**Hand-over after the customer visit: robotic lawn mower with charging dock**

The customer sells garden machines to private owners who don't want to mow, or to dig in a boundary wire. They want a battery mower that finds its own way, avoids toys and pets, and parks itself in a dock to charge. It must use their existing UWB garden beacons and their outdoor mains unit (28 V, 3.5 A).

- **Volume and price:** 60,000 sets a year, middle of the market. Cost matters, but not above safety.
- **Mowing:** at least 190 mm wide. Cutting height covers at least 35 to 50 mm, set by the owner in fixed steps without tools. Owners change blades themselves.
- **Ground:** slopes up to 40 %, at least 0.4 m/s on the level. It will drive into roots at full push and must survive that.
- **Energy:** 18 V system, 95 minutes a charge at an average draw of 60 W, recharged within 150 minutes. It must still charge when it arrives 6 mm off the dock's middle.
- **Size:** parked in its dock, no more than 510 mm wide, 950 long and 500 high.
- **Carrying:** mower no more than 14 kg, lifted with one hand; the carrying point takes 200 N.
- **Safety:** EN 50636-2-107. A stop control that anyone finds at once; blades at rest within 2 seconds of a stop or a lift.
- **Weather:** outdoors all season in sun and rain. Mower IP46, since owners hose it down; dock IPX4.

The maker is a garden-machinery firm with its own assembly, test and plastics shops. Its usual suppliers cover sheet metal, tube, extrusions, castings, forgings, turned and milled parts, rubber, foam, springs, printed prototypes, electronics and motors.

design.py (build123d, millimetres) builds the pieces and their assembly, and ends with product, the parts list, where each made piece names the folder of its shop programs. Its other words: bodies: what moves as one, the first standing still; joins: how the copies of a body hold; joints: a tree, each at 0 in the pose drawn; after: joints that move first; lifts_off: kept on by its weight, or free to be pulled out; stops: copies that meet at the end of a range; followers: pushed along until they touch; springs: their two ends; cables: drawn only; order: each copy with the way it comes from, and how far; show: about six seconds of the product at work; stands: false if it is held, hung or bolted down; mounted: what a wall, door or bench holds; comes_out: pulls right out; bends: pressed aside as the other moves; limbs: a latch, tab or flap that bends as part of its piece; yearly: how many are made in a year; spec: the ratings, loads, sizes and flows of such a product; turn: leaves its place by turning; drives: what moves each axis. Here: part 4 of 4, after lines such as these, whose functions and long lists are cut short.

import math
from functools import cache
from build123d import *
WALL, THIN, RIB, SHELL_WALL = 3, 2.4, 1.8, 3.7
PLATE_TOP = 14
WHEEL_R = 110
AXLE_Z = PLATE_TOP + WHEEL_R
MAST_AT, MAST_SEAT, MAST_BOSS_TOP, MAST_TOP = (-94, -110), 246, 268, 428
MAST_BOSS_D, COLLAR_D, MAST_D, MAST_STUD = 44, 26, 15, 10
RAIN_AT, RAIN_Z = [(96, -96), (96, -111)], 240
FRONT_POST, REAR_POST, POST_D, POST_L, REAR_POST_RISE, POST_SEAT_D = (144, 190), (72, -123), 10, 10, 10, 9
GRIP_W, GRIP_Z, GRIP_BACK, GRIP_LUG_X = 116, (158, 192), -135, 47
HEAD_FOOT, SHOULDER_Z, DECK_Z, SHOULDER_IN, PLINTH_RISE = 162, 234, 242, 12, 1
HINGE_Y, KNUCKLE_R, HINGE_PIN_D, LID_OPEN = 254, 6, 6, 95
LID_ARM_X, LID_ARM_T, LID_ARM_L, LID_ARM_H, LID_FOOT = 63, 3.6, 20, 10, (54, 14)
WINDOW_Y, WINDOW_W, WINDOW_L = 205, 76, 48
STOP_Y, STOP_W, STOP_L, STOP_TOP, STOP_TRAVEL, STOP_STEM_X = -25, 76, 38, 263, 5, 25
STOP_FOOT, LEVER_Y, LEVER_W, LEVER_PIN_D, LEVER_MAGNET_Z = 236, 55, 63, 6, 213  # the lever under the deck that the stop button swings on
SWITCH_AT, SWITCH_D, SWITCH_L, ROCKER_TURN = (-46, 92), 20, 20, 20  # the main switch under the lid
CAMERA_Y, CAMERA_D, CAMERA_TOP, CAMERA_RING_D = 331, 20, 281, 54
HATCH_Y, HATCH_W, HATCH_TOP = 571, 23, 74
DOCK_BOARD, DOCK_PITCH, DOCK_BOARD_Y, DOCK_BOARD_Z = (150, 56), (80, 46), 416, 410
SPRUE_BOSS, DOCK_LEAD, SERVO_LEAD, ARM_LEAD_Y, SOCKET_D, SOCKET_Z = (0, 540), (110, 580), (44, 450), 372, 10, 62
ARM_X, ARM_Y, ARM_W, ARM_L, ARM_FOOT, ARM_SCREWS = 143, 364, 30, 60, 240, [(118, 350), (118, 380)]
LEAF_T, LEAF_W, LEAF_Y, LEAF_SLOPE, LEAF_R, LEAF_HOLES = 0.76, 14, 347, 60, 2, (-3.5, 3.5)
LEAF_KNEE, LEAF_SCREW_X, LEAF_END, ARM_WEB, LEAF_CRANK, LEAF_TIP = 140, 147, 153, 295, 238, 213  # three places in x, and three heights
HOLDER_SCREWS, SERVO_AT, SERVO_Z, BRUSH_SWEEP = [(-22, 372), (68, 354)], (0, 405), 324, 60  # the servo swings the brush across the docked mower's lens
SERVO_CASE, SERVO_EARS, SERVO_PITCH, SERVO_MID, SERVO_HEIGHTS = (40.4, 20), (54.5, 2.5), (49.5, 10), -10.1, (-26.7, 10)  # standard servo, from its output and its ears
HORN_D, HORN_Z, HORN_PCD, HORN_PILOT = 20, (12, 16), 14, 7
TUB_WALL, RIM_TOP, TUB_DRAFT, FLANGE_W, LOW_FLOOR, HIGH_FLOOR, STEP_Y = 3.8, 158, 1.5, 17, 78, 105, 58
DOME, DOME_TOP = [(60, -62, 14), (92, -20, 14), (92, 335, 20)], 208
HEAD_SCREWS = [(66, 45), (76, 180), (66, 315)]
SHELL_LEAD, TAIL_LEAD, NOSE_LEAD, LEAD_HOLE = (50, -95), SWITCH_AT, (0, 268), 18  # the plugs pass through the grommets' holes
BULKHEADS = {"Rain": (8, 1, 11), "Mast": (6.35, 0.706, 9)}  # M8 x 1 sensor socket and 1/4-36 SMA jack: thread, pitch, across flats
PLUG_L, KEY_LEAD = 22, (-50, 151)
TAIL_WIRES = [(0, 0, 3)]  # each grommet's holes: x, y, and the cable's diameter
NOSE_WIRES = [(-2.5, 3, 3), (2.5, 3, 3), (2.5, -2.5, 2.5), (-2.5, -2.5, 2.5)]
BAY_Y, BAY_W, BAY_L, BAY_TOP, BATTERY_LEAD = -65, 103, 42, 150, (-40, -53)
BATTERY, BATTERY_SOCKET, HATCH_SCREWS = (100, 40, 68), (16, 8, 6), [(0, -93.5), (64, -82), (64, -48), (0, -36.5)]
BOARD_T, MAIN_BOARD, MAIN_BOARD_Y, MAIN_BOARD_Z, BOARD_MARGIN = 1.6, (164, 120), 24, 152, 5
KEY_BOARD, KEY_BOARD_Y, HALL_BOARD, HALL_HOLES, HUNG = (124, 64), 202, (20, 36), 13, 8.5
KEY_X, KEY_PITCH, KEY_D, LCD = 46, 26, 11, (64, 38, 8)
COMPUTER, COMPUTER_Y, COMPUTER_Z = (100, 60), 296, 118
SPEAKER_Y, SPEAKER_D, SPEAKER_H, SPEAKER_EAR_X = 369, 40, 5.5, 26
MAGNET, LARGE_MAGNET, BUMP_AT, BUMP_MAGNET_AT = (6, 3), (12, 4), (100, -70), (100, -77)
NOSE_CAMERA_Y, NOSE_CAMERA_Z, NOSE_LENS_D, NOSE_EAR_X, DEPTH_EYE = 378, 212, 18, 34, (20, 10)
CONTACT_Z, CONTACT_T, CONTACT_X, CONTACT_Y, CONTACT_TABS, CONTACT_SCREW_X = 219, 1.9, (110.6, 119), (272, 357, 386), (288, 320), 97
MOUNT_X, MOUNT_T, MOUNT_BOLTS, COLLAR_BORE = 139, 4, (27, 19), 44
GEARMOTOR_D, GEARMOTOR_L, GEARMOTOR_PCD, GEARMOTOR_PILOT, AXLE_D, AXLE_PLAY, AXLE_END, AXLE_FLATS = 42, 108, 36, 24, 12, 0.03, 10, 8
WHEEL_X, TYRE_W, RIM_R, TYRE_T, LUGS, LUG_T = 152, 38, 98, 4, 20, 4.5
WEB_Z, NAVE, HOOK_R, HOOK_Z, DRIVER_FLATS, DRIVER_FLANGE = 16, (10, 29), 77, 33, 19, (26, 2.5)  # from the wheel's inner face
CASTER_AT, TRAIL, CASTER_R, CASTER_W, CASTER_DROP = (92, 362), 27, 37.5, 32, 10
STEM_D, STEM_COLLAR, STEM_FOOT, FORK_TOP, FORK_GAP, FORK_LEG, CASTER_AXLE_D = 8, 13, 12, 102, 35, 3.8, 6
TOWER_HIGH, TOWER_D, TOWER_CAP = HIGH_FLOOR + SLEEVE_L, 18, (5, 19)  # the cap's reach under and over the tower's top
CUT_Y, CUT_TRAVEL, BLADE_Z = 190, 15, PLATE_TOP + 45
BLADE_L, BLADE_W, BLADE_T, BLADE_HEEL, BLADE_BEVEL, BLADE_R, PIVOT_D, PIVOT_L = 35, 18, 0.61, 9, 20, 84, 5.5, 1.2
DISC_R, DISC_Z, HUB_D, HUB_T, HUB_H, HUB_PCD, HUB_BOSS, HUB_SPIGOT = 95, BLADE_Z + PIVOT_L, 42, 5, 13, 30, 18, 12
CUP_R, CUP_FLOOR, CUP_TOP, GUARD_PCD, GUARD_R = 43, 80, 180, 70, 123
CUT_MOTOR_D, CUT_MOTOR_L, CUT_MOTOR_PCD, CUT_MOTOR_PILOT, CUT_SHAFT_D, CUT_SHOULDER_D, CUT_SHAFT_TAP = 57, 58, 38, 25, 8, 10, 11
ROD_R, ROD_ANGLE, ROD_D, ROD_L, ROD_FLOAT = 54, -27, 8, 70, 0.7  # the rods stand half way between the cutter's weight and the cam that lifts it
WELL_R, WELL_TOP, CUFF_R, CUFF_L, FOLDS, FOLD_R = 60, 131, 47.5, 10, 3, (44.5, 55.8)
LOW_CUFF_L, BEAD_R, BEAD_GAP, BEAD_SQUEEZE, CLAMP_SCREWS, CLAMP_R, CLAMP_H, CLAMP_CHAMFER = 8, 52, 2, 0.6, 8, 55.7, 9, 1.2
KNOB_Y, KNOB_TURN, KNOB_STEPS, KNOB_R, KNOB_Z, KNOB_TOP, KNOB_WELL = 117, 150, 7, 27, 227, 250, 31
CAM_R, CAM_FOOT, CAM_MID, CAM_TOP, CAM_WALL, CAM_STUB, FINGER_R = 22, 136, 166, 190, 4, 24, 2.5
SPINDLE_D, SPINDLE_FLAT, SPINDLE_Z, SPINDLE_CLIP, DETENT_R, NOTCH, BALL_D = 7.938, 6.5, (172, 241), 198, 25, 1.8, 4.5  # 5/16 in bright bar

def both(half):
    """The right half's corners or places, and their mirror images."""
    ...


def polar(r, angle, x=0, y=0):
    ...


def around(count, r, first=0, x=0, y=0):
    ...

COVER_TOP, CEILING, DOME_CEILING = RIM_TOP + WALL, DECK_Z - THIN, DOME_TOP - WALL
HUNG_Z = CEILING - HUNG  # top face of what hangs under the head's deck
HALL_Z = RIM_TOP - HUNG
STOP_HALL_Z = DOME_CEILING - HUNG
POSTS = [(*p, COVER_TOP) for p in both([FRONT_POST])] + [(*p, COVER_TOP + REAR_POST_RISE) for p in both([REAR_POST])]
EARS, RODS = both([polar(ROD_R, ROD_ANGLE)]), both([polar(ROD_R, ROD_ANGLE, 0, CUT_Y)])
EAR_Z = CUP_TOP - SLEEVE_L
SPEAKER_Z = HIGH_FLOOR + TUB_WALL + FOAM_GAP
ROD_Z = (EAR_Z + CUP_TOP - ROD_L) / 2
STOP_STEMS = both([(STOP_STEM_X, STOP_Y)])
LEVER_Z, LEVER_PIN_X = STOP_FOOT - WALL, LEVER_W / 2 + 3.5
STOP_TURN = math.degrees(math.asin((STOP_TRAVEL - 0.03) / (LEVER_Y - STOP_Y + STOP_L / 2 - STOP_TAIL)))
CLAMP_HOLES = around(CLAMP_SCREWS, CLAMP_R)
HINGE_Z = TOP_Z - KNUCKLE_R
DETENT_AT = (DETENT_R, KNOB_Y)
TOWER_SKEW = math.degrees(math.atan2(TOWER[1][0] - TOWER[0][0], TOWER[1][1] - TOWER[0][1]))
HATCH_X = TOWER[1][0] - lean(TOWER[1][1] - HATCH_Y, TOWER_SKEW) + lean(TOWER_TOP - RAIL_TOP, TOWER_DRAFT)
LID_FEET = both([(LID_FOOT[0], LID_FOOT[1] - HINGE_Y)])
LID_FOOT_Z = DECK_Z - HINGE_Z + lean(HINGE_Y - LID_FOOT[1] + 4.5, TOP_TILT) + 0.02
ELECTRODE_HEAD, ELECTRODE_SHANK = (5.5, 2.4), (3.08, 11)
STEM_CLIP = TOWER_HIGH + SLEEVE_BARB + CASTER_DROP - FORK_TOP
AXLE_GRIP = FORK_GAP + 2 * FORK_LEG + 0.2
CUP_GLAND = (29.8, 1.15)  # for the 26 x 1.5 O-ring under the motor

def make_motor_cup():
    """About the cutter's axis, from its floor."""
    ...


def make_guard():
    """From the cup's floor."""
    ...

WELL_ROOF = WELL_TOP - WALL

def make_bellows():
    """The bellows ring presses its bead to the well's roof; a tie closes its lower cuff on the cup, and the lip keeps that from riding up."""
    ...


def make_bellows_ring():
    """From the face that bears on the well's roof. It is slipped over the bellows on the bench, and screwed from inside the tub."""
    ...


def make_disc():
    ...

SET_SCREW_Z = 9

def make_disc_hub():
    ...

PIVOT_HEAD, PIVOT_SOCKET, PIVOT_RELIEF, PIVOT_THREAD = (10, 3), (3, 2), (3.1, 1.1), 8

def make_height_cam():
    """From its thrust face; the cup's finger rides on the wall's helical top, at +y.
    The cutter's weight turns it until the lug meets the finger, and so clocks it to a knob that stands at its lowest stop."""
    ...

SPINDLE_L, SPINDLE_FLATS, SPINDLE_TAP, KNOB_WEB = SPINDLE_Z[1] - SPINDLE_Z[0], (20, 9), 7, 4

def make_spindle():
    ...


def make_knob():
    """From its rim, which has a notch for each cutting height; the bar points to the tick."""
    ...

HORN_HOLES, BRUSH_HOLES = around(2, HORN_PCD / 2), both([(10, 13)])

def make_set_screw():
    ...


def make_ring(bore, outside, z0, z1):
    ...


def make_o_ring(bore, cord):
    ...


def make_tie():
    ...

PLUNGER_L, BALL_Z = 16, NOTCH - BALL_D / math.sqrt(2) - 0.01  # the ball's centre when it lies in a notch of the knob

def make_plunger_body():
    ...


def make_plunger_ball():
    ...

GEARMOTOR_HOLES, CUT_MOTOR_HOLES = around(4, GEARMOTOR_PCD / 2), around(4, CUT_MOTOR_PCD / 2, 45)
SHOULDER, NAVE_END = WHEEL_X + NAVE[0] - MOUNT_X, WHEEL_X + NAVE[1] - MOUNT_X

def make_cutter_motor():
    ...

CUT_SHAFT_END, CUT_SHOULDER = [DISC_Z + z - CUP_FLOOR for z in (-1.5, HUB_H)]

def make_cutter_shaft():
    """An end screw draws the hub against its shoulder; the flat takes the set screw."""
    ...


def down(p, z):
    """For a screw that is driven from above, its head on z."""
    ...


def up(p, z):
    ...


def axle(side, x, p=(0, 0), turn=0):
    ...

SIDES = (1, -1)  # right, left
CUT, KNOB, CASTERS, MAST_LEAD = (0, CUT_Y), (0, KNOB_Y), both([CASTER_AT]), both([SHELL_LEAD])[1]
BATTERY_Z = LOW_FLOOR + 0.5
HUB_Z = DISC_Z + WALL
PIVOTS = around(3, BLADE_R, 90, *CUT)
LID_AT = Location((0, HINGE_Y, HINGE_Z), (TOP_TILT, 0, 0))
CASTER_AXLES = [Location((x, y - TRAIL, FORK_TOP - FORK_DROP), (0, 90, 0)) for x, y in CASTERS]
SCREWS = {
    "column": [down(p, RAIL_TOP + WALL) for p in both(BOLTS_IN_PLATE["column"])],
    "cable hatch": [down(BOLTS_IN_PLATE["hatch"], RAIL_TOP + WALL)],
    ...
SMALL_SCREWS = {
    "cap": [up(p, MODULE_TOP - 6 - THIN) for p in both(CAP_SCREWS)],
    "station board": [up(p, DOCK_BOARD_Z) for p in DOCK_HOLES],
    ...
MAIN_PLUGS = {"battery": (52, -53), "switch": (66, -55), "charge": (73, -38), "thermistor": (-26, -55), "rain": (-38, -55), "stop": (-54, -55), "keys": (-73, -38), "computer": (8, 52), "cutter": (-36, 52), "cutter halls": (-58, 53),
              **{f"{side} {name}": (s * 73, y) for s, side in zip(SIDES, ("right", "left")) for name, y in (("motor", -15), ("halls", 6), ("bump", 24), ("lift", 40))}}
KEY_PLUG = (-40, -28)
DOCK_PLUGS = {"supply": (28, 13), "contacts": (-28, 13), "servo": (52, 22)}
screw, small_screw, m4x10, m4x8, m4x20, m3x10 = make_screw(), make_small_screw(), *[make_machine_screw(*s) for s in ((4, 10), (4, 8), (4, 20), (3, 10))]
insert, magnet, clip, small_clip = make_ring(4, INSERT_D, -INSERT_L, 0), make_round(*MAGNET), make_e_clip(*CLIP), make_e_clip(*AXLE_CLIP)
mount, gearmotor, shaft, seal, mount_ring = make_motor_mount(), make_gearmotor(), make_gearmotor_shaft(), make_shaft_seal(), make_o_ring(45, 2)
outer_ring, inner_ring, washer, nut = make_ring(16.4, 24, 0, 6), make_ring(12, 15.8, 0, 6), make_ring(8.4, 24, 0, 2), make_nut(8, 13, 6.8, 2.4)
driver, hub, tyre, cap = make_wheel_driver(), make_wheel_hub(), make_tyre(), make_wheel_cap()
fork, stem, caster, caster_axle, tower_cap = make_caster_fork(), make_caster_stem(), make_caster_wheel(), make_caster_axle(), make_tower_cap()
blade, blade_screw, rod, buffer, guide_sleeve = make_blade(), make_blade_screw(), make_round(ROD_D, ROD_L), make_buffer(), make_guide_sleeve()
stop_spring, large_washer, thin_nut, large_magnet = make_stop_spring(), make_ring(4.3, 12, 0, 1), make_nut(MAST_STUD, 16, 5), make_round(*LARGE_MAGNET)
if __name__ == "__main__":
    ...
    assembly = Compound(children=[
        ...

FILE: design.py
        *[down(p, p[2]) * buffer for p in POSTS],  # Shell post
        *[axle(s, MOUNT_X) * mount for s in SIDES],  # Motor mount
        *[axle(s, MOUNT_X) * gearmotor for s in SIDES],  # Gearmotor
        *[axle(s, MOUNT_X) * shaft for s in SIDES],  # Gearmotor shaft
        *[axle(s, MOUNT_X + 2) * outer_ring for s in SIDES],  # Bearing outer ring
        *[axle(s, MOUNT_X + 2) * inner_ring for s in SIDES],  # Bearing inner ring
        *[axle(s, MOUNT_X + 15.8) * Rot(X=180) * seal for s in SIDES],  # Shaft seal
        *[axle(s, MOUNT_X + 0.75) * mount_ring for s in SIDES],  # Mount O-ring
        *[axle(s, WHEEL_X + NAVE[0]) * driver for s in SIDES],  # Wheel driver
        *[axle(s, WHEEL_X) * hub for s in SIDES],  # Wheel hub
        *[axle(s, WHEEL_X) * tyre for s in SIDES],  # Tyre
        *[axle(s, WHEEL_X) * cap for s in SIDES],  # Wheel cap
        *[axle(s, WHEEL_X + NAVE[1]) * washer for s in SIDES],  # Wheel washer
        *[axle(s, WHEEL_X + NAVE[1] + 2) * nut for s in SIDES],  # Wheel nut
        *[down(p, FORK_TOP) * fork for p in CASTERS],  # Caster fork
        *[down(p, FORK_TOP) * stem for p in CASTERS],  # Caster stem
        *[place * caster for place in CASTER_AXLES],  # Caster wheel
        *[place * Pos(Z=FORK_GAP / 2 + FORK_LEG) * caster_axle for place in CASTER_AXLES],  # Caster axle
        *[place * Pos(Z=FORK_GAP / 2 + FORK_LEG - AXLE_GRIP - 0.72) * small_clip for place in CASTER_AXLES],  # Axle clip
        *[place * guide_sleeve for place in [*[down(p, HIGH_FLOOR) for p in CASTERS], *[up(p, CUP_TOP) for p in RODS]]],  # Guide sleeve
        *[down(p, TOWER_HIGH) * tower_cap for p in CASTERS],  # Tower cap
        *[down(p, z) * clip for p, z in [*[(p, FORK_TOP + STEM_CLIP) for p in CASTERS], (KNOB, SPINDLE_CLIP)]],  # Clip
        *[place * magnet for place in [*[down(p, FORK_TOP + STEM_CLIP + 3) for p in CASTERS], *[LID_AT * down(p, LID_FOOT_Z + 0.2) for p in LID_FEET], *[down(p, DECK_Z - 1 - MAGNET[1]) for p in both([LID_FOOT])]]],  # Magnet
        *[place * large_magnet for place in (down((0, STOP_Y), LEVER_MAGNET_Z), *[down(p, COVER_TOP + 3) for p in both([BUMP_MAGNET_AT])])],  # Large magnet
        *[down(p, ROD_Z) * rod for p in RODS],  # Guide rod
        down(CUT, CUP_FLOOR) * make_motor_cup(),  # Motor cup-1
        down(CUT, CUP_FLOOR + WALL - CUP_GLAND[1] / 2) * make_o_ring(26, 1.5),  # Cutter O-ring-1
        down(CUT, CUP_FLOOR + WALL) * make_cutter_motor(),  # Cutter motor-1
        down(CUT, CUP_FLOOR + WALL) * make_cutter_shaft(),  # Cutter motor shaft-1
        down(CUT, CUP_FLOOR) * make_bellows(),  # Bellows-1
        down(CUT, WELL_ROOF) * make_bellows_ring(),  # Bellows ring-1
        *[Pos(*CUT) * down(p, WELL_TOP) * small_screw for p in CLAMP_HOLES],  # Ring screw
        down(CUT, CUP_FLOOR + 1.5) * make_tie(),  # Bellows tie-1
        down(CUT, CUP_FLOOR) * make_guard(),  # Guard-1
        down(CUT, HUB_Z) * make_disc_hub(),  # Disc hub-1
        Location((0, CUT_Y - 8.5, HUB_Z + SET_SCREW_Z), (90, 0, 0)) * make_set_screw(),  # Set screw-1
        up(CUT, HUB_Z - 2) * large_washer,  # Hub washer-1
        up(CUT, HUB_Z - 3) * m4x10,  # Hub screw-1
        down(CUT, DISC_Z) * make_disc(),  # Disc-1
        *[up(p, DISC_Z) * m4x8 for p in around(3, HUB_PCD / 2, 90, *CUT)],  # Disc screw
        *[Location((*p, BLADE_Z), (0, 0, 90 + 120 * k)) * blade for k, p in enumerate(PIVOTS)],  # Blade
        *[up(p, BLADE_Z) * blade_screw for p in PIVOTS],  # Blade screw
        *[up(p, z) * insert for p, z in [*[(p, DISC_Z) for p in PIVOTS], *[(p, p[2] + POST_L) for p in POSTS]]],  # Insert
        down(KNOB, CAM_FOOT) * make_height_cam(),  # Height cam-1
        down(KNOB, SPINDLE_Z[0]) * make_spindle(),  # Spindle-1
        down(KNOB, DOME_TOP - 1.3) * make_o_ring(8, 2),  # Spindle O-ring-1
        down(KNOB, KNOB_Z) * make_knob(),  # Knob-1
        down(KNOB, SPINDLE_Z[1] + KNOB_WEB) * m3x10,  # Knob screw-1
        down(DETENT_AT, KNOB_Z - 0.3) * make_ring(8, 9, -10, 0),  # Plunger insert-1
        down(DETENT_AT, KNOB_Z - 0.3) * make_plunger_body(),  # Ball plunger-1
        down(DETENT_AT, KNOB_Z + BALL_Z) * make_plunger_ball(),  # Plunger ball-1
        *[place * screw for group in SCREWS.values() for place in group],  # Screw
        *[place * small_screw for group in SMALL_SCREWS.values() for place in group],  # Small screw
        *[up(p, DOME_CEILING) * screw for p in both(HEAD_SCREWS)],  # Head screw
        *[up(p, RIM_TOP - WALL) * m4x10 for p in POSTS[:2]],  # Front post screw
        *[up(p, RIM_TOP - WALL) * m4x20 for p in POSTS[2:]],  # Rear post screw
        *[up(p, CUP_FLOOR) * m4x10 for p in around(4, CUT_MOTOR_PCD / 2, 45, *CUT)],  # Cutter motor screw
        *[axle(s, MOUNT_X + MOUNT_T, p) * m3x10 for s in SIDES for p in GEARMOTOR_HOLES],  # Gearmotor screw
    ])


# ---------------------------------------------------------------- product

WHITE, DARK, BLACK = "#eeeef2 plastic", "#2e2e30 plastic", "#121214 plastic"
ABOVE, BELOW, RIGHT, LEFT, AHEAD, BEHIND = [0, 0, 1], [0, 0, -1], [1, 0, 0], [-1, 0, 0], [0, 1, 0], [0, -1, 0]
MADE = {
    "Station plate": ("PP", DARK), "Column": ("ASA", DARK), "Target": ("PC", "#c8c8cc plastic"), "Cable hatch": ("ASA", DARK), "Tower": ("ASA", DARK), "Hood cover": ("ASA", WHITE),
    "Top module": ("PC", BLACK), "Lamp lens": ("PC", "#8a8a90 plastic"), "Station cap": ("ASA", WHITE), "Station board": ("FR4", "green"), "Right contact arm": ("ASA", DARK), "Left contact arm": ("ASA", DARK),
    "Contact spring": ("phosphor bronze", "nickel"), "Brush holder": ("ASA", DARK), "Brush arm": ("ASA", DARK),
    "Tub": ("PP-GF30", DARK), "Gasket": ("silicone", "light grey rubber"), "Chassis cover": ("PC-ABS", DARK), "Battery pad": ("foam", "black foam"), "Battery hatch": ("PP-GF30", DARK), "Hatch seal": ("foam", "black foam"), "Speaker seal": ("foam", "black foam"), "Key seal": ("foam", "black foam"),
    "Main board": ("FR4", "green"), "Hall board": ("FR4", "green"), "Key board": ("FR4", "green"),
    "Head": ("ASA", BLACK), "Top frame": ("ASA", WHITE), "Camera panel": ("ASA", DARK), "Camera ring": ("ASA", BLACK), "Display film": ("PC", "clear"), "Key pad": ("silicone", "grey rubber"),
    "Charging contact": ("brass C260", "nickel"), "Lid": ("PC", DARK), "Window": ("PC", "clear"), "Stop button": ("ASA", "#b82428 plastic"), "Stop lever": ("ASA", BLACK), "Stop spring": ("stainless steel 304", "stainless steel"),
    "Shell": ("ASA", WHITE), "Skirt": ("ASA", DARK), "Rear cover": ("ASA", DARK), "Mast collar": ("zinc", "chrome"), "Rain electrode": ("stainless steel 304", "stainless steel"),
    "Motor mount": ("aluminium A380", "aluminium"), "Wheel driver": ("zinc", "zinc"), "Wheel hub": ("PP-GF30", BLACK), "Tyre": ("TPE", "black rubber"), "Wheel cap": ("ASA", "#1e1e20 plastic"),
    "Caster fork": ("PA6-GF30", BLACK), "Caster stem": ("stainless steel 304", "stainless steel"), "Caster wheel": ("PA6", BLACK), "Caster axle": ("stainless steel 304", "stainless steel"), "Guide sleeve": ("acetal (POM)", "white plastic"),
    "Motor cup": ("PP-GF30", BLACK), "Bellows": ("rubber EPDM", "black rubber"), "Bellows ring": ("PP-GF30", BLACK), "Guard": ("PP-GF30", DARK), "Disc hub": ("aluminium 6061-T6", "aluminium"), "Disc": ("PA6-GF30", BLACK),
    "Blade": ("stainless steel 420", "stainless steel"), "Blade screw": ("stainless steel 304", "stainless steel"), "Height cam": ("acetal (POM)", "white plastic"), "Spindle": ("stainless steel 303", "stainless steel"), "Knob": ("ASA", "grey plastic")}
STANDARD = {
    "Insert": "INSERT M4x8", "Plunger insert": "INSERT M8x10", "Magnet": "MAGNET {}x{}".format(*MAGNET), "Large magnet": "MAGNET {}x{}".format(*LARGE_MAGNET), "Guide rod": f"ISO2338 {ROD_D}x{ROD_L}",
    "Mount O-ring": "ORING 45x2", "Spindle O-ring": "ORING 8x2", "Cutter O-ring": "ORING 26x1.5", "Camera O-ring": f"ORING {CAMERA_D}x2", "Bearing outer ring": "BEARING 6901", "Bearing inner ring": "BEARING 6901"}
# The machine screws, thin nuts and plunger that touch plastics come with a dry nylon patch
STAINLESS = {
    "Screw": "TAPPING 3.9x13", "Small screw": "TAPPING 2.9x9.5", "Front post screw": "ISO7045 M4x10", "Rear post screw": "ISO7045 M4x20", "Disc screw": "ISO7045 M4x8", "Hub screw": "ISO7045 M4x10", "Horn screw": "ISO7045 M3x6", "Knob screw": "ISO7045 M3x10", "Set screw": "ISO4026 M4x5",
    "Wheel nut": "ISO7040 M8", "Thin nut": "ISO4035 M10", "Clip": "DIN6799 7", "Axle clip": "DIN6799 5"}
GEARMOTOR = "brushless planetary gear motor 42 mm, 18 V 25 W, 71:1, 45 rpm, 4 N m, with Hall sensors"
CUT_MOTOR = "brushless motor 57 mm, 18 V 60 W, 3000 rpm, 0.18 N m, with Hall sensors, sealed 6000 bearings, shaft seal and a stepped, tapped shaft end"
BRUSH = "nylon strip brush 40 x 32, bristles 0.1"
SERVO = "waterproof servo, standard size, 5 V, 1 N m, metal gears, with round 25T aluminium horn"
SWITCH = "sealed round rocker switch, hole 20, on-off, 6 A 28 V DC, IP67, with gasket and potted lead"
SOCKETS = {"Rain": "M8 sensor connector, 3 poles, IP67", "Mast": "SMA connector, 50 ohm, IP67"}
PLUNGER = "ball plunger M8 x 16, slot, stainless steel, 15 to 30 N"


def unit(name, material, finish, grams, *threads):
    return {"bought": name, "material": material, "finish": finish, "grams": grams, **({"threads": list(threads)} if threads else {})}


def thread(male, d, pitch, p, z0, z1):
    return {"male": male, "d": d, "pitch": pitch, "from": [*p, z0], "to": [*p, z1]}


UNITS = {
    "Gearmotor": unit(GEARMOTOR, "steel", "blackened steel", 740, *[thread(False, 3, 0.5, p, 0, -8) for p in GEARMOTOR_HOLES]),
    "Gearmotor shaft": unit(GEARMOTOR, "steel", "steel", 60, thread(True, 8, 1.25, (0, 0), NAVE_END - 0.5, NAVE_END + 12.5)),
    "Cutter motor": unit(CUT_MOTOR, "steel", "aluminium", 620, *[thread(False, 4, 0.7, p, 0, 9) for p in CUT_MOTOR_HOLES]),
    "Cutter motor shaft": unit(CUT_MOTOR, "steel", "steel", 35, thread(False, 4, 0.7, (0, 0), CUT_SHAFT_END, CUT_SHAFT_END + CUT_SHAFT_TAP)),
    "Battery": unit("lithium-ion battery pack 5S2P of 18650 cells, 18 V (21 V full) 5.6 Ah, with protection board, fuse, thermistor and socket", "plastic", "#5b78c8 plastic", 560),
    "Vision computer": unit("vision computer module 18 V 6 W with heat sink, audio amplifier, satellite, UWB and Wi-Fi radios", "aluminium", "aluminium", 150),
    "Panoramic camera": unit("360 degree panoramic camera module 5 V 1 W, sealed", "glass", "black", 45),
    "Nose camera": unit("150 degree fisheye and time-of-flight camera module 5 V 2 W, sealed", "glass", "black", 50),
    "Display": unit("LCD module 128 x 64, SPI, 3.3 V 0.1 W", "glass", "black", 22),
    "Speaker": unit("waterproof mylar loudspeaker 40 mm with two ears, 8 ohm, 1 W", "plastic", "black", 12),
    "Mast": unit("UWB whip antenna with flexible neck and M10 stud", "plastic", "#e4e4e8 plastic", 45, thread(True, MAST_STUD, 1.5, (0, 0), 0, -14)),
    "Lens brush": unit(BRUSH, "plastic", "#3a3a3c plastic", 4),
    "Bristles": {**unit(BRUSH, "nylon", "#3a3a3c plastic", 2), "flexible": True},
    "Servo": unit(SERVO, "plastic", "black plastic", 55),
    "Servo horn": unit(SERVO, "aluminium", "aluminium", 5, *[thread(False, 3, 0.5, p, *HORN_Z[::-1]) for p in HORN_HOLES]),
    "Main switch": unit(SWITCH, "plastic", "black plastic", 7), "Rocker": unit(SWITCH, "plastic", "black plastic", 1),
    **{f"{name} {part}": unit(f"{SOCKETS[name]}: {what}", "brass", "nickel", grams, thread(male, d, pitch, (0, 0), *span)) for name, (d, pitch, _) in BULKHEADS.items()
       for part, what, grams, male, span in (("socket", "panel socket with O-ring and pigtail", 6, True, (-10, 9)), ("socket nut", "panel nut", 1, False, (0, 2.5)), ("plug", "moulded cable plug", 5, False, (3, 9)))},
    "Supply socket": unit("sealed two-pole DC panel socket with M10 body, 30 V 5 A", "plastic", "black plastic", 4, thread(True, SOCKET_D, 1.5, (0, 0), 0, -16)),
    "Shell post": unit("bonded EPDM shear mount 10 x 10, M4 male and female", "stainless steel and rubber", "black", 3.5, thread(True, 4, 0.7, (0, 0), POST_L, POST_L + 10), thread(False, 4, 0.7, (0, 0), 0, 4.5)),
    "Shaft seal": unit("rotary shaft seal 12 x 22 x 7, type A, nbr", "rubber", "black rubber", 4),
    "Tower cap": unit("round EPDM end cap for an 18 mm rod, 24 long", "rubber EPDM", "black rubber", 2.5),
    **{f"{name} grommet": unit(f"slit sealing grommet for an {LEAD_HOLE} mm hole, 3 mm panel, cables {' + '.join(str(w[2]) for w in wires)}", "rubber EPDM", "black rubber", 2.5)
       for name, wires in (("Nose", NOSE_WIRES), ("Tail", TAIL_WIRES))},
    "Vent membrane": unit("self-adhesive vent membrane 16 mm on a polyester carrier, IP67", "polyester", "white plastic", 0.1),
    "Head screw": unit("thread-forming sealing screw 3.9 x 13, pan head with captive O-ring", "stainless steel", "stainless steel", 1.6, thread(True, 3.9, -1.3, (0, 0), 0, -13)),
    "Ring screw": unit("thread-forming sealing screw 2.9 x 9.5, pan head with captive O-ring", "stainless steel", "stainless steel", 0.7, thread(True, 2.9, -1.1, (0, 0), 0, -9.5)),
    "Cutter motor screw": unit("sealing screw M4 x 10, pan head with captive O-ring and locking patch", "stainless steel", "stainless steel", 1.8, thread(True, 4, 0.7, (0, 0), 0, -10)),
    "Gearmotor screw": unit("sealing screw M3 x 10, pan head with captive O-ring and locking patch", "stainless steel", "stainless steel", 0.9, thread(True, 3, 0.5, (0, 0), 0, -10)),
    "Wheel washer": unit("large washer ISO 7093 M8, 8.4 x 24 x 2", "stainless steel", "stainless steel", 6.2),
    "Bellows tie": {**unit("cable tie 4.8 x 370, UV-stable nylon", "nylon", "black plastic", 2), "flexible": True},
    "Hub washer": unit("large washer ISO 7093 M4, 4.3 x 12 x 1", "stainless steel", "stainless steel", 0.8),
    "Ball plunger": unit(PLUNGER, "stainless steel", "stainless steel", 4.8, thread(True, 8, 1.25, (0, 0), -PLUNGER_L, 0)),
    "Plunger ball": unit(PLUNGER, "hardened stainless steel", "hardened steel", 0.37)}
PIECES = {**{name: {"folder": name.lower().replace(" ", "_"), "material": material, "finish": finish} for name, (material, finish) in MADE.items()}, **{name: {"bought": size} for name, size in STANDARD.items()},
          **{name: {"bought": size, "material": "stainless steel 304", "finish": "stainless steel"} for name, size in STAINLESS.items()}, **UNITS}
PIECES["Contact spring"]["flexible"] = PIECES["Bellows"]["flexible"] = True
PIECES["Spindle"]["threads"] = [thread(False, 3, 0.5, (0, 0), SPINDLE_L, SPINDLE_L - SPINDLE_TAP)]
PIECES["Blade screw"]["threads"] = [thread(True, 4, 0.7, (0, 0), -PIVOT_L - PIVOT_RELIEF[1], -PIVOT_L - PIVOT_THREAD)]


def each(name, *numbers):
    return [f"{name}-{n}" for n in numbers or (1, 2)]


def one(*names):
    return [f"{name}-1" for name in names]


def screws(*groups):
    """The copies in the named groups of screws."""
    out = []
    for name, table in (("Screw", SCREWS), ("Small screw", SMALL_SCREWS)):
        owners = [group for group, places in table.items() for _ in places]
        out += [f"{name}-{k + 1}" for k, group in enumerate(owners) if group in groups]
    return out


def put(copies, way=None, travel=40):
    return {"put": [copies] if isinstance(copies, str) else copies, **({"from": way, "travel": travel} if way else {})}


def group(name, *steps):
    return {"group": name, "steps": list(steps)}


def drive_unit(n, out, back):
    return [group(f"motor {n}", put([f"Gearmotor-{n}", f"Gearmotor shaft-{n}"]), put([f"Bearing outer ring-{n}", f"Bearing inner ring-{n}"], out, 60)),
            group(f"drive {n}", put(f"Motor mount-{n}"), put(f"Shaft seal-{n}", back, 25), put(f"@motor {n}", back, 70),  # a fitting cone covers the thread and the flats as they pass the seal
                  put(each("Gearmotor screw", *range(4 * n - 3, 4 * n + 1)), out, 25), put(f"Mount O-ring-{n}", back, 120)),
            put(f"@drive {n}", out, 130), put(screws("mounts")[4 * n - 4:4 * n], out, 25)]


def wheel_unit(n, out):
    return [group(f"wheel {n}", put(f"Wheel hub-{n}"), {"put": [f"Tyre-{n}"], "in_place": "poured"}),  # the tyre is injected round the hub
            put(f"Wheel driver-{n}", out, 40), put(f"@wheel {n}", out, 70), put(f"Wheel washer-{n}", out, 30), put(f"Wheel nut-{n}", out, 30), put(f"Wheel cap-{n}", out, 30)]


def caster_unit(n):
    return [group(f"caster {n}", put(f"Caster fork-{n}"), put(f"Caster stem-{n}", ABOVE, 20),  # the fork is moulded round the stem
                  put(f"Caster wheel-{n}", BELOW, 70), put(f"Caster axle-{n}", RIGHT, 55), put(f"Axle clip-{n}", ABOVE, 15)),
            put(f"@caster {n}", BELOW, 50), {"put": [f"Clip-{n}"], "path": [[-14, 0, 0], [0, 0, 40]]}, put(f"Magnet-{n}", ABOVE, 30), put(f"Tower cap-{n}", ABOVE, 40)]


STATION_STEPS = [
    put("Station plate-1"), put("Cable hatch-1", ABOVE, 20), put(screws("cable hatch"), ABOVE, 50), put("Supply socket-1", [*polar(1, -TOWER_SKEW), 0], 25), put("Thin nut-1", [*polar(-1, -TOWER_SKEW), 0], 20),
    group("column", put("Column-1"), put(each("Target"), BEHIND, 40)), put("@column", ABOVE, 60), put(screws("column"), ABOVE, 330),
    group("right arm", put("Right contact arm-1"), put("Contact spring-1", BELOW, 65), put(screws("right spring"), BELOW, 100)),
    group("left arm", put("Left contact arm-1"), put("Contact spring-2", BELOW, 65), put(screws("left spring"), BELOW, 100)),
    group("wiper", put("Brush arm-1"), put(one("Lens brush", "Bristles"), BELOW, 20), put(screws("brush"), BELOW, 50)),
    group("brush", put("Brush holder-1"), put(one("Servo", "Servo horn"), BELOW), put(screws("servo"), BELOW)),
    group("tower", put("Tower-1"), put("@right arm", BELOW, 330), put("@left arm", BELOW, 330), put("@brush", BELOW, 330), put(screws("arms"), BELOW, 330),
          put("@wiper", BELOW, 330), put(each("Horn screw"), BELOW, 330)),
    put("@tower", ABOVE, 340), put(screws("tower top"), ABOVE, 25), put(screws("tower foot"), ABOVE, 340),
    group("hood", put("Top module-1"), {"put": ["Lamp lens-1"], "path": [[0, 6, 0], [0, 0, -40]]}, put("Station cap-1", ABOVE, 20), put(screws("cap"), BELOW, 50), put("Station board-1", BELOW), put(screws("station board"), BELOW),
          put("Hood cover-1", BELOW, 20), put(screws("module"), BELOW, 50)),
    put("@hood", ABOVE, 30), {"put": screws("hood"), "path": [[0, 0, -180], [0, -300, 0]]}]
GROMMETS = one("Nose grommet", "Tail grommet")
HEAD_STEPS = [
    put("Head-1"), put("Plunger insert-1", ABOVE, 30), put(one("Ball plunger", "Plunger ball"), BELOW, 70), put([*each("Key pad"), "Camera O-ring-1"], BELOW, 90), put(["Display film-1", *each("Magnet", 5, 6)], ABOVE, 20), put(one("Main switch", "Rocker"), ABOVE),
    group("display", put("Key board-1"), put("Display-1", ABOVE, 20)), put("@display", BELOW, 90), put("Panoramic camera-1", BELOW, 130), {"put": ["Nose camera-1"], "path": [[0, -8, 0], [0, 0, -80]]},
    put(screws("under deck"), BELOW, 90), put("Charging contact-1", RIGHT), put("Charging contact-2", LEFT), put(screws("contacts"), BELOW, 80),
    group("knob", put("Knob-1"), put("Spindle-1", BELOW, 20), put("Knob screw-1", ABOVE, 20)), put("@knob", ABOVE, 90), put(each("Stop spring"), ABOVE, 25),
    put("Stop button-1", ABOVE), group("stop", put("Stop lever-1"), put("Large magnet-1", BELOW, 25)), put("@stop", BELOW, 80), put(screws("stop"), BELOW, 90),
    group("lid", put("Lid-1"), put("Window-1", ABOVE, 10), put(each("Magnet", 3, 4), BELOW, 10)), put("@lid", ABOVE), put("Camera panel-1", ABOVE, 50), put("Camera ring-1", ABOVE, 30), put("Top frame-1", ABOVE, 60), put(screws("top"), BELOW, 100),
    group("cover", put("Chassis cover-1"), put([*GROMMETS, *one("Spindle O-ring", "Vent membrane", "Key seal", "Rain socket", "Mast socket")], ABOVE, 25), put(one("Rain socket nut", "Mast socket nut"), BELOW, 30),
          put(each("Hall board", 1, 2, 3, 4, 5), BELOW, 60), put(screws("halls"), BELOW, 60)),
    put("@cover", BELOW, 70), put(each("Head screw", *range(1, 7)), BELOW, 70), {"put": ["Clip-3"], "path": [[-16, 0, 0], [0, 0, -60]]}]
SHELL_STEPS = [
    put("Shell-1"), put(each("Insert", 4, 5, 6, 7), BELOW, 70), put(each("Shell post", 1, 2, 3, 4), BELOW, 90), put(each("Large magnet", 2, 3), BELOW, 50), put(each("Rain electrode"), ABOVE, 25),
    put("Mast collar-1", ABOVE), put("Mast-1", ABOVE, 50), put("Thin nut-2", BELOW, 120), put("Skirt-1", BELOW, 20), put(screws("skirt"), BELOW, 90)]
MOWER_STEPS = [
    put("Tub-1"), group("boot", put("Bellows ring-1"), put("Bellows-1", BELOW)), put("@boot", BELOW, 60), put(each("Ring screw", *range(1, CLAMP_SCREWS + 1)), ABOVE, 50),
    put(each("Guide sleeve"), BELOW, 30), put(each("Guide rod"), ABOVE), put("Height cam-1", ABOVE),
    group("cutter", put("Motor cup-1"), put(each("Guide sleeve", 3, 4), ABOVE, 30), put("Cutter O-ring-1", ABOVE, 110), put(one("Cutter motor", "Cutter motor shaft"), ABOVE, 130), put(each("Cutter motor screw", 1, 2, 3, 4), BELOW, 30)), put("@cutter", ABOVE, 150),
    {"put": ["Bellows tie-1"], "in_place": "tied"},  # the lower cuff stands in the open, under the tub
    put("Disc hub-1", BELOW, 25), put("Hub washer-1", BELOW, 10), put("Hub screw-1", BELOW, 25), put("Set screw-1", BEHIND, 10),
    *drive_unit(1, RIGHT, LEFT), *drive_unit(2, LEFT, RIGHT), *caster_unit(1), *caster_unit(2),
    put("Speaker seal-1", ABOVE, 60), put(one("Main board", "Vision computer", "Speaker"), ABOVE, 100), put(screws("tub boards", "speaker"), ABOVE, 100),
    group("battery", put("Battery-1"), put("Battery pad-1", ABOVE, 10)), put("@battery", BELOW, 80), put("Hatch seal-1", BELOW, 10), put("Battery hatch-1", BELOW, 15), put(screws("battery hatch"), BELOW, 25),
    put("Gasket-1", ABOVE, 60), group("head", *HEAD_STEPS), put("@head", ABOVE, 80), put(screws("cover"), ABOVE, 130),
    put("Rear cover-1", BEHIND, 110), put(screws("rear cover"), BELOW, 100),
    put(one("Rain plug", "Mast plug"), ABOVE),  # their leads are long enough for the shell to be held clear above
    group("shell", *SHELL_STEPS), put("@shell", ABOVE, 240), put([*each("Front post screw"), *each("Rear post screw")], BELOW, 130),
    put("Guard-1", BELOW, 40), put(screws("guard"), BELOW),
    group("disc", put("Disc-1"), put(each("Insert", 1, 2, 3), BELOW, 15), put(each("Blade", 1, 2, 3), BELOW, 10), put(each("Blade screw", 1, 2, 3), BELOW, 20)), put("@disc", BELOW, 30), put(each("Disc screw", 1, 2, 3), BELOW, 25),
    *wheel_unit(1, RIGHT), *wheel_unit(2, LEFT)]


def copies_in(steps):
    return [c for step in steps for c in (copies_in(step["steps"]) if "group" in step else step["put"]) if c[0] != "@"]


MOVING = {
    **{f"{side} wheel": [f"{name}-{n}" for name in ("Gearmotor shaft", "Bearing inner ring", "Wheel driver", "Wheel hub", "Tyre", "Wheel cap", "Wheel washer", "Wheel nut")] for n, side in ((1, "right"), (2, "left"))},
    **{f"{side} fork": [f"{name}-{n}" for name in ("Caster fork", "Caster stem", "Caster axle", "Axle clip", "Clip", "Magnet")] for n, side in ((1, "right"), (2, "left"))},
    "right caster": ["Caster wheel-1"], "left caster": ["Caster wheel-2"],
    "cutter": [*one("Motor cup", "Cutter O-ring", "Cutter motor", "Guard", "Bellows", "Bellows tie"), *each("Guide sleeve", 3, 4), *each("Cutter motor screw", 1, 2, 3, 4), *screws("guard")],
    "disc": [*one("Cutter motor shaft", "Disc hub", "Hub washer", "Hub screw", "Set screw", "Disc"), *[c for name in ("Disc screw", "Blade screw", "Insert") for c in each(name, 1, 2, 3)]],
    **{f"blade {n}": [f"Blade-{n}"] for n in (1, 2, 3)},
    "knob": [*one("Knob", "Knob screw", "Spindle", "Height cam"), "Clip-3"], "detent": ["Plunger ball-1"], "lid": [*one("Lid", "Window"), *each("Magnet", 3, 4)],
    "stop button": [*one("Stop button", "Stop lever", "Large magnet"), *screws("stop")], "rocker": ["Rocker-1"],
    "brush": [*one("Servo horn", "Brush arm", "Lens brush", "Bristles"), *each("Horn screw"), *screws("brush")]}
STATION, CHASSIS = [[c for c in copies_in(steps) if not any(c in body for body in MOVING.values())] for steps in (STATION_STEPS, MOWER_STEPS)]
BACK_OUT, LANE = 760, 500
ABOUT_FACE = math.pi * (WHEEL_X + TYRE_W / 2)


def rolled(right, left, casters):
    """The wheels' angles after so many millimetres."""
    return {"right wheel": math.degrees(right / WHEEL_R), "left wheel": math.degrees(left / WHEEL_R), **dict.fromkeys(("right caster", "left caster"), math.degrees(casters / CASTER_R))}


def swivels(angle):
    return dict.fromkeys(("right swivel.turn", "left swivel.turn"), angle)

def lead(d, *corners, body="chassis", moving=0, finish="black rubber"):
    """A cable along corners, each rounded to 3.6 diameters; its first points ride on the cutter if it is moving."""
    points = [Vector(p) for p in corners]
    ways = [(b - a).normalized() for a, b in zip(points, points[1:])]
    through = [(points[0], ways[0])]
    for p, a, b in zip(points[1:], ways, ways[1:]):
        reach = 3.6 * d * math.tan(math.radians(a.get_angle(b) / 2))
        through += [(p - a * reach, a), (p + b * reach, b)]
    through.append((points[-1], ways[-1]))
    return {"d": d, "finish": finish, "through": [["cutter" if k < moving else body, [round(v, 2) for v in p], [round(v, 3) for v in way]] for k, (p, way) in enumerate(through)]}


def to_plug(name, z, pin_x=0):
    """From height z down into a plug of the main board."""
    x, y = MAIN_PLUGS[name]
    return [(x + pin_x, MAIN_BOARD_Y + y, v) for v in (z, MAIN_BOARD_Z + BOARD_T + 4)]


def to_computer(x, y, z):
    return [(x, COMPUTER_Y + y, v) for v in (z, COMPUTER_Z + 8)]


def through(hole, z0, z1, wire=(0, 0)):
    return [(hole[0] + wire[0], hole[1] + wire[1], z) for z in (z0, z1)]


MOTOR_CAP, MOTOR_TOP, PACK_TOP = MOUNT_X - GEARMOTOR_L, CUP_FLOOR + WALL + CUT_MOTOR_L, BATTERY_Z + BATTERY[2] + BATTERY_SOCKET[2]
HALL_PLUG_Z, DECK_PLUG_Z, DOCK_PLUG_Z = HALL_Z - BOARD_T - 1.5, HUNG_Z + 2, DOCK_BOARD_Z + BOARD_T + 4
KEY_EDGE, DOCK_EDGE = KEY_BOARD_Y - KEY_BOARD[1] / 2 + 2, DOCK_BOARD_Y + DOCK_PLUGS["supply"][1] + 4
STOP_PLUG_Z, PLUG_TOP, SOCKET_FOOT = STOP_HALL_Z + 2, COVER_TOP + PLUG_L, COVER_TOP - 10
SERVO_PLUG = (DOCK_PLUGS["servo"][0], DOCK_BOARD_Y + DOCK_PLUGS["servo"][1])
CABLES = [
    # the pack's leads, of which two are 2.5 mm2, are long enough to be unplugged under the hatch
    *[lead(3.2, *through(BATTERY_LEAD, PACK_TOP, z, (x, 0)), *to_plug("battery", z, pin_x), finish=finish) for x, z, pin_x, finish in ((5, 185, -3.6, "red rubber"), (1, 189, 3.6, "black rubber"))],
    lead(2, *through(BATTERY_LEAD, PACK_TOP, 176, (-4, 0)), *to_plug("thermistor", 176)),
    *[lead(d, (s * MOTOR_CAP, 0, AXLE_Z + dz), *[(s * 13, y, AXLE_Z + dz) for y in (0, 45)], *through((s * x, 92), AXLE_Z + dz, z), *to_plug(f"{side} {name}", z))
      for s, side in zip(SIDES, ("right", "left")) for name, d, dz, x, z in (("motor", 4.5, 6, 42, 184), ("halls", 3, -6, 34, 177))],
    *[lead(d, *through((x, CUT_Y), MOTOR_TOP, 166), (x, y, 166), (wide, y, 166), (wide, 110, z), *to_plug(name, z), moving=4)
      for name, d, x, y, wide, z in (("cutter", 4.5, 2, 259, -75, 184), ("cutter halls", 3, -2.5, 253, -68, 175))],
    *[lead(3.2, (s * (CASTER_AT[0] - 9), CASTER_AT[1], HALL_PLUG_Z), (s * 70, CASTER_AT[1], HALL_PLUG_Z), (s * 70, 315, HALL_PLUG_Z), (s * 82, 280, 172), *to_plug(f"{side} lift", 172)) for s, side in zip(SIDES, ("right", "left"))],
    *[lead(3.2, (s * (BUMP_AT[0] - 9), BUMP_AT[1], HALL_PLUG_Z), (s * 60, BUMP_AT[1], HALL_PLUG_Z), *through((s * 60, -45), HALL_PLUG_Z, 190), *to_plug(f"{side} bump", 190)) for s, side in zip(SIDES, ("right", "left"))],
    *[lead(1.5, *through(p, RAIN_Z - 1 - ELECTRODE_SHANK[1], 200), *through(SHELL_LEAD, 200, PLUG_TOP, (0, v))) for p, v in zip(RAIN_AT, (0.8, -0.8))],
    lead(2, *through(SHELL_LEAD, SOCKET_FOOT, 139), (66, SHELL_LEAD[1], 139), *through((66, -42), 139, 180), *to_plug("rain", 180)),
    lead(2.5, *through(MAST_AT, MAST_SEAT - 11, 200), *through(MAST_LEAD, 200, PLUG_TOP)),
    lead(2.5, *through(MAST_LEAD, SOCKET_FOOT, 136), (-75, -90, 136), (-100, -50, 136), (-100, -22, 151), (-100, 250, 151), *to_computer(-42, -8, 151)),
    lead(3, *through(SWITCH_AT, DECK_Z - SWITCH_L, 191), *to_plug("switch", 191)),
    lead(4, *to_plug("computer", 191)[::-1], (70, 110, 191), (70, 240, 191), *to_computer(42, -10, 170)),
    lead(3.2, (4 - HALL_BOARD[0] / 2, STOP_Y, STOP_PLUG_Z), (-24, STOP_Y, STOP_PLUG_Z), *to_plug("stop", STOP_PLUG_Z)),
    lead(3.2, (KEY_PLUG[0], KEY_EDGE, DECK_PLUG_Z), (KEY_PLUG[0] - 2, KEY_EDGE - 8, DECK_PLUG_Z), *through((KEY_LEAD[0], KEY_LEAD[1] - 1), DECK_PLUG_Z, 194), (-64, 110, 194), *to_plug("keys", 194)),
    lead(2, *through((6, SPEAKER_Y), SPEAKER_Z + SPEAKER_H + BOARD_T, 140), (60, 340, 140), (60, COMPUTER_Y, 140), *to_computer(44, 0, 140)),
    lead(3, (NOSE_WIRES[0][0], CAMERA_Y - 16, 226), *through(NOSE_LEAD, 226, 190, NOSE_WIRES[0]), *to_computer(-42, 8, 170)),
    lead(3, (22, NOSE_CAMERA_Y - 10, 222), (22, 300, 222), *through(NOSE_LEAD, 222, 190, NOSE_WIRES[1]), *to_computer(42, 8, 170)),
    *[lead(wire[2], (s * (CONTACT_SCREW_X - 6), CONTACT_TABS[0], CONTACT_Z + 1), *through(NOSE_LEAD, CONTACT_Z + 1, z, wire), *[(79 + 1.5 * s, y, z) for y in (NOSE_LEAD[1] + wire[1], 15)], *[(x, y - 2 * s, v) for x, y, v in to_plug("charge", z)], finish=finish)
      for s, wire, z, finish in zip(SIDES, NOSE_WIRES[2:], (193, 190), ("red rubber", "black rubber"))],
    lead(3.2, *[(x, SERVO_AT[1] + 2, SERVO_Z + 20) for x in (SERVO_MID + SERVO_CASE[0] / 2, SERVO_LEAD[0])], (SERVO_LEAD[0], 428, 336), *through(SERVO_LEAD, 336, 372), *through((SERVO_LEAD[0], 464), 396, 428), *through(SERVO_PLUG, 428, DOCK_PLUG_Z), body="station"),
    lead(5, (HATCH_X - 16, HATCH_Y + 2.7, SOCKET_Z), *through(DOCK_LEAD, SOCKET_Z, 376), (DOCK_PLUGS["supply"][0], 525, 376), *[(DOCK_PLUGS["supply"][0], y, DOCK_PLUG_Z) for y in (480, DOCK_EDGE)], body="station"),
    *[lead(2.5, *[(DOCK_PLUGS["contacts"][0] + 2 * s, y, DOCK_PLUG_Z) for y in (DOCK_EDGE, 475)], (DOCK_PLUGS["contacts"][0] + 2 * s, 475, 368), (s * 100, 420, 368), *through((s * ARM_X, ARM_LEAD_Y), 368, ARM_WEB - 12),
           *through((s * (LEAF_END - 1.5), LEAF_Y), ARM_WEB - 12, ARM_WEB - LEAF_T), body="station", finish=finish) for s, finish in zip(SIDES, ("red rubber", "black rubber"))]]


def hinge(name, on, moves, at, axis, **more):
    return {"name": name, "type": "hinge", "on": on, "moves": moves, "at": list(at), "axis": axis, **more}


def slide(name, on, moves, at, axis, span, **more):
    return {"name": name, "type": "slide", "on": on, "moves": moves, "at": list(at), "axis": axis, "range": span, **more}


product = {
    "name": "Robot lawn mower with charging station",
    "yearly": 60000,
    "pieces": PIECES,
    "bodies": {"station": STATION, "chassis": CHASSIS, **MOVING},
    "joins": [
        *[[f"Target-{n}", "Column-1", "glue"] for n in (1, 2)], ["Lamp lens-1", "Top module-1", "glue"], ["Bristles-1", "Lens brush-1", "glue"], *[[f"{name}-1", "Chassis cover-1", "glue"] for name in ("Vent membrane", "Key seal")],
        ["Battery pad-1", "Battery-1", "glue"], ["Display-1", "Key board-1", "solder"], ["Display film-1", "Head-1", "glue"], ["Camera ring-1", "Camera panel-1", "glue"], ["Window-1", "Lid-1", "glue"],
        ["Large magnet-1", "Stop lever-1", "glue"], *[[f"Large magnet-{n}", "Shell-1", "glue"] for n in (2, 3)], ["Main switch-1", "Head-1", "snap"], *[[f"Magnet-{n}", "Lid-1" if n < 5 else "Head-1", "glue"] for n in (3, 4, 5, 6)], ["Bellows tie-1", "Bellows-1", "tie"],
        ["Plunger insert-1", "Head-1", "press"], *[[f"Insert-{n}", "Disc-1" if n < 4 else "Shell-1", "press"] for n in range(1, 8)],  # knurled inserts, melted in with a hot tip
        *[[f"Guide sleeve-{n}", "Tub-1" if n < 3 else "Motor cup-1", "snap"] for n in range(1, 5)],
        *[[f"{a}-{n}", b if b[-1] == "1" else f"{b}-{n}", how] for n in (1, 2) for a, b, how in (
            ("Tower cap", "Tub-1", "press"),  # the rubber cap is stretched over its tower
            ("Rain electrode", "Shell-1", "press"), ("Shaft seal", "Motor mount", "press"),
            ("Bearing inner ring", "Gearmotor shaft", "glue"),  # anaerobic retaining compound, steel on steel
            ("Tyre", "Wheel hub", "overmould"), ("Wheel cap", "Wheel hub", "snap"), ("Caster fork", "Caster stem", "overmould"), ("Magnet", "Caster stem", "glue"))]],
    "joints": [
        {"name": "travel", "type": "turn-slide", "on": "station", "moves": "chassis", "at": [0, 0, PLATE_TOP], "axis": AHEAD, "about": ABOVE, "range": {"slide": [-BACK_OUT - LANE, 0], "turn": [-180, 180]}, "after": {"travel.slide": -BACK_OUT}, "lifts_off": True, "comes_out": True},
        *[hinge(f"{side} wheel", "chassis", f"{side} wheel", (s * WHEEL_X, 0, AXLE_Z), LEFT) for s, side in zip(SIDES, ("right", "left"))],
        *[{**slide(f"{side} swivel", "chassis", f"{side} fork", (*p, HIGH_FLOOR), ABOVE, {"slide": [-CASTER_DROP, 0], "turn": [-180, 180]}, after={"travel.slide": -BACK_OUT}), "type": "turn-slide"} for p, side in zip(CASTERS, ("right", "left"))],
        *[hinge(f"{side} caster", f"{side} fork", f"{side} caster", place.position, LEFT) for place, side in zip(CASTER_AXLES, ("right", "left"))],
        hinge("knob", "chassis", "knob", (*KNOB, KNOB_Z), BELOW, range=[-KNOB_TURN, KNOB_TURN], holds_by=one("Plunger ball", "Knob")),
        # the ball could move 1.5 mm in its plunger; the knob leaves it 0.9 mm
        slide("detent", "chassis", "detent", (*DETENT_AT, KNOB_Z), BELOW, [0, 0.9]),
        # the guide rods in their sleeves, the cam's ramp and foot, and the detent's ball run in silicone grease with PTFE
        slide("cutting height", "chassis", "cutter", (*RODS[0], EAR_Z), ABOVE, [-CUT_TRAVEL, CUT_TRAVEL]),
        hinge("disc", "cutter", "disc", (*CUT, HUB_Z), ABOVE),
        *[hinge(f"blade {k + 1}", "disc", f"blade {k + 1}", (*p, BLADE_Z), ABOVE) for k, p in enumerate(PIVOTS)],
        hinge("lid", "chassis", "lid", (0, HINGE_Y, HINGE_Z), LEFT, range=[0, LID_OPEN], holds_by="hand"),  # two pairs of magnets keep it shut, and its weight keeps it open
        hinge("stop button", "chassis", "stop button", (0, LEVER_Y, LEVER_Z), RIGHT, range=[0, STOP_TURN]),
        hinge("main switch", "chassis", "rocker", (*SWITCH_AT, DECK_Z), RIGHT, range=[0, ROCKER_TURN], holds_by=one("Rocker", "Main switch")),
        hinge("brush", "station", "brush", (*SERVO_AT, SERVO_Z), ABOVE, range=[0, BRUSH_SWEEP])],
    "stops": [
        *[{"joint": "knob", "at": s * KNOB_TURN, "between": one("Knob", "Head")} for s in SIDES],
        *[{"joint": f"{side} swivel.slide", "at": at, "between": [f"{piece}-{n}", f"Guide sleeve-{n}"]} for n, side in ((1, "right"), (2, "left")) for at, piece in ((0, "Caster stem"), (-CASTER_DROP, "Clip"))],
        *[{"joint": "lid", "at": at, "between": one("Lid", "Head")} for at in (0, LID_OPEN)],
        {"joint": "stop button", "at": 0, "between": one("Stop lever", "Head")}, {"joint": "stop button", "at": STOP_TURN, "between": one("Stop button", "Head")}],
    "followers": [{"joint": "cutting height", "between": one("Motor cup", "Height cam"), "toward": -1}, {"joint": "detent", "between": one("Plunger ball", "Knob"), "toward": -1},
                  *[{"joint": f"{side} swivel.slide", "between": [f"Caster wheel-{n}", "Station plate-1"], "toward": -1} for n, side in ((1, "right"), (2, "left"))]],
    "bends": [*[[f"Contact spring-{n}", f"Charging contact-{n}"] for n in (1, 2)], one("Bristles", "Panoramic camera")],
    "limbs": [{"name": f"key {2 * n + k - 1}", "of": f"Key pad-{n}", "box": [[-6, y - 6, -4], [6, y + 6, 5]], "at": [s * KEY_X - 8, WINDOW_Y + y, CEILING], "axis": AHEAD, "range": [0, 6]}
              for n, s in enumerate(SIDES, 1) for k, y in enumerate((-KEY_PITCH / 2, KEY_PITCH / 2))],
    "springs": [*[{"copy": f"Stop spring-{k + 1}", "from": ["chassis", [*p, DECK_Z]], "to": ["stop button", [*p, STOP_TOP - THIN]]} for k, p in enumerate(STOP_STEMS)],
                {"copy": "Bellows-1", "from": ["cutter", [*CUT, CUP_FLOOR]], "to": ["chassis", [*CUT, WELL_ROOF]]}],
    # Station: 28 V 3.5 A from the mains unit, which is not drawn, into the socket. The board's 5 V feeds the brush's servo (1 A peak, "servo") and, through 3.3 V, the UWB module,
    #   whose controller works the lamp and the servo, and turns the charger (21 V at the pack, limited to 3 A, "contacts") on only while it finds the mower across the contact springs.
    # VBAT: the 5S2P pack, 18 V (21 V full), by an XT60 plug (30 A) and a 25 A fuse; 8.7 A at the motors' rated load, 17.7 A with all at their peak. "charge" reaches it
    #   through a diode and a transistor, which the controller turns on between 0 and 45 C ("thermistor") and off when the pack is full.
    # VSYS: pack or station, behind a 3 A fuse and the main switch ("switch"); with that off the relay is open, and the pack gives 30 uA.
    #   It feeds the 5 V rail and the vision computer (0.5 A, "computer"), which feeds both cameras, the mast and the loudspeaker.
    # VM: VBAT behind the 30 A stop relay. Either channel of the stop sensor, when it leaves its window (pressed, magnet lost, core open or shorted), clears a latch that drops
    #   the relay until the controller arms it anew; the relay's back contact then brakes all three motors through 1 ohm, and once VM is under 3 V three transistors short
    #   the cutter's windings until the disc stands. Three BTN8982 half bridges on VM drive
    #   each motor: the wheels (2 A, 4 A peak) by "right motor" and "left motor", the disc (4 A, 9 A peak) by "cutter"; their Hall sensors come back by the "halls".
    # 5 V 1.5 A (TPS5430): relay coil, comparators, motor Halls, and the key board ("keys") with its display.
    # 3.3 V 0.3 A (AMS1117): both controllers, inertial sensor, and the two-channel linear Hall boards "stop", two "bump" and two "lift"; each magnet turns its south pole to them.
    # The rain electrodes go to "rain".
    "cables": CABLES,
    "drives": [
        *[{"joint": f"{side} wheel", "by": [f"Gearmotor-{n}", f"Gearmotor shaft-{n}"], "rated": 4, "peak": 8, "speed": 270, "brake": False} for n, side in ((1, "right"), (2, "left"))],
        {"joint": "disc", "by": one("Cutter motor", "Cutter motor shaft"), "rated": 0.18, "peak": 0.4, "speed": 18000, "brake": False},
        {"joint": "brush", "by": one("Servo", "Servo horn"), "rated": 0.3, "peak": 1, "speed": 300, "brake": False}],
    "order": [*STATION_STEPS, group("mower", *MOWER_STEPS), put("@mower", BEHIND, 700)],
    "show": [
        {"move": {"brush": BRUSH_SWEEP}, "seconds": 0.4}, {"move": {"brush": 0}, "seconds": 0.4},
        {"move": {"travel.slide": -BACK_OUT, **rolled(-BACK_OUT, -BACK_OUT, -BACK_OUT)}, "seconds": 1.6},
        {"move": {"lid": 90}, "seconds": 0.5}, {"move": {"knob": KNOB_TURN}, "seconds": 0.7}, {"move": {"lid": 0}, "seconds": 0.5},
        {"move": {"travel.turn": 180, **swivels(90), **rolled(ABOUT_FACE - BACK_OUT, -ABOUT_FACE - BACK_OUT, math.pi * CASTER_AT[1] - BACK_OUT), "disc": -1080}, "seconds": 1.5},
        {"move": {"travel.slide": -BACK_OUT - LANE, **swivels(0), **rolled(LANE + ABOUT_FACE - BACK_OUT, LANE - ABOUT_FACE - BACK_OUT, LANE + math.pi * CASTER_AT[1] - BACK_OUT), "disc": -3600}, "seconds": 1.5, "steady": True},
        {"move": {"stop button": STOP_TURN}, "seconds": 0.3}],
    "stands": False, "mounted": ["Station plate-1"],  # eight pegs hold the plate to the lawn; they are not drawn
    "spec": {"size": [460, 852, 445], "volts": 18, "watts": 60, "run_hours": 1.58,
             "grams": 16500,  # an estimate: 12 kg for the mower and 4.5 kg for the station
             "ip": 46,  # IPX6: the mower's boards all lie in the sealed room of tub, cover and the key board's wall
             "loads": [{"on": "Rear cover-1", "newtons": 200, "way": ABOVE, "at": [0, GRIP_BACK - 12, GRIP_Z[1]]},
                       {"on": "Guard-1", "newtons": 145, "way": BEHIND, "at": [0, CUT_Y + GUARD_R, BLADE_Z]}],  # both wheels push it against a root at their peak torque
             "work": [{"drive": "knob", "by": "hand", "out": "cutting height", "travel": 2 * CUT_TRAVEL, "newtons": 15}]},
}
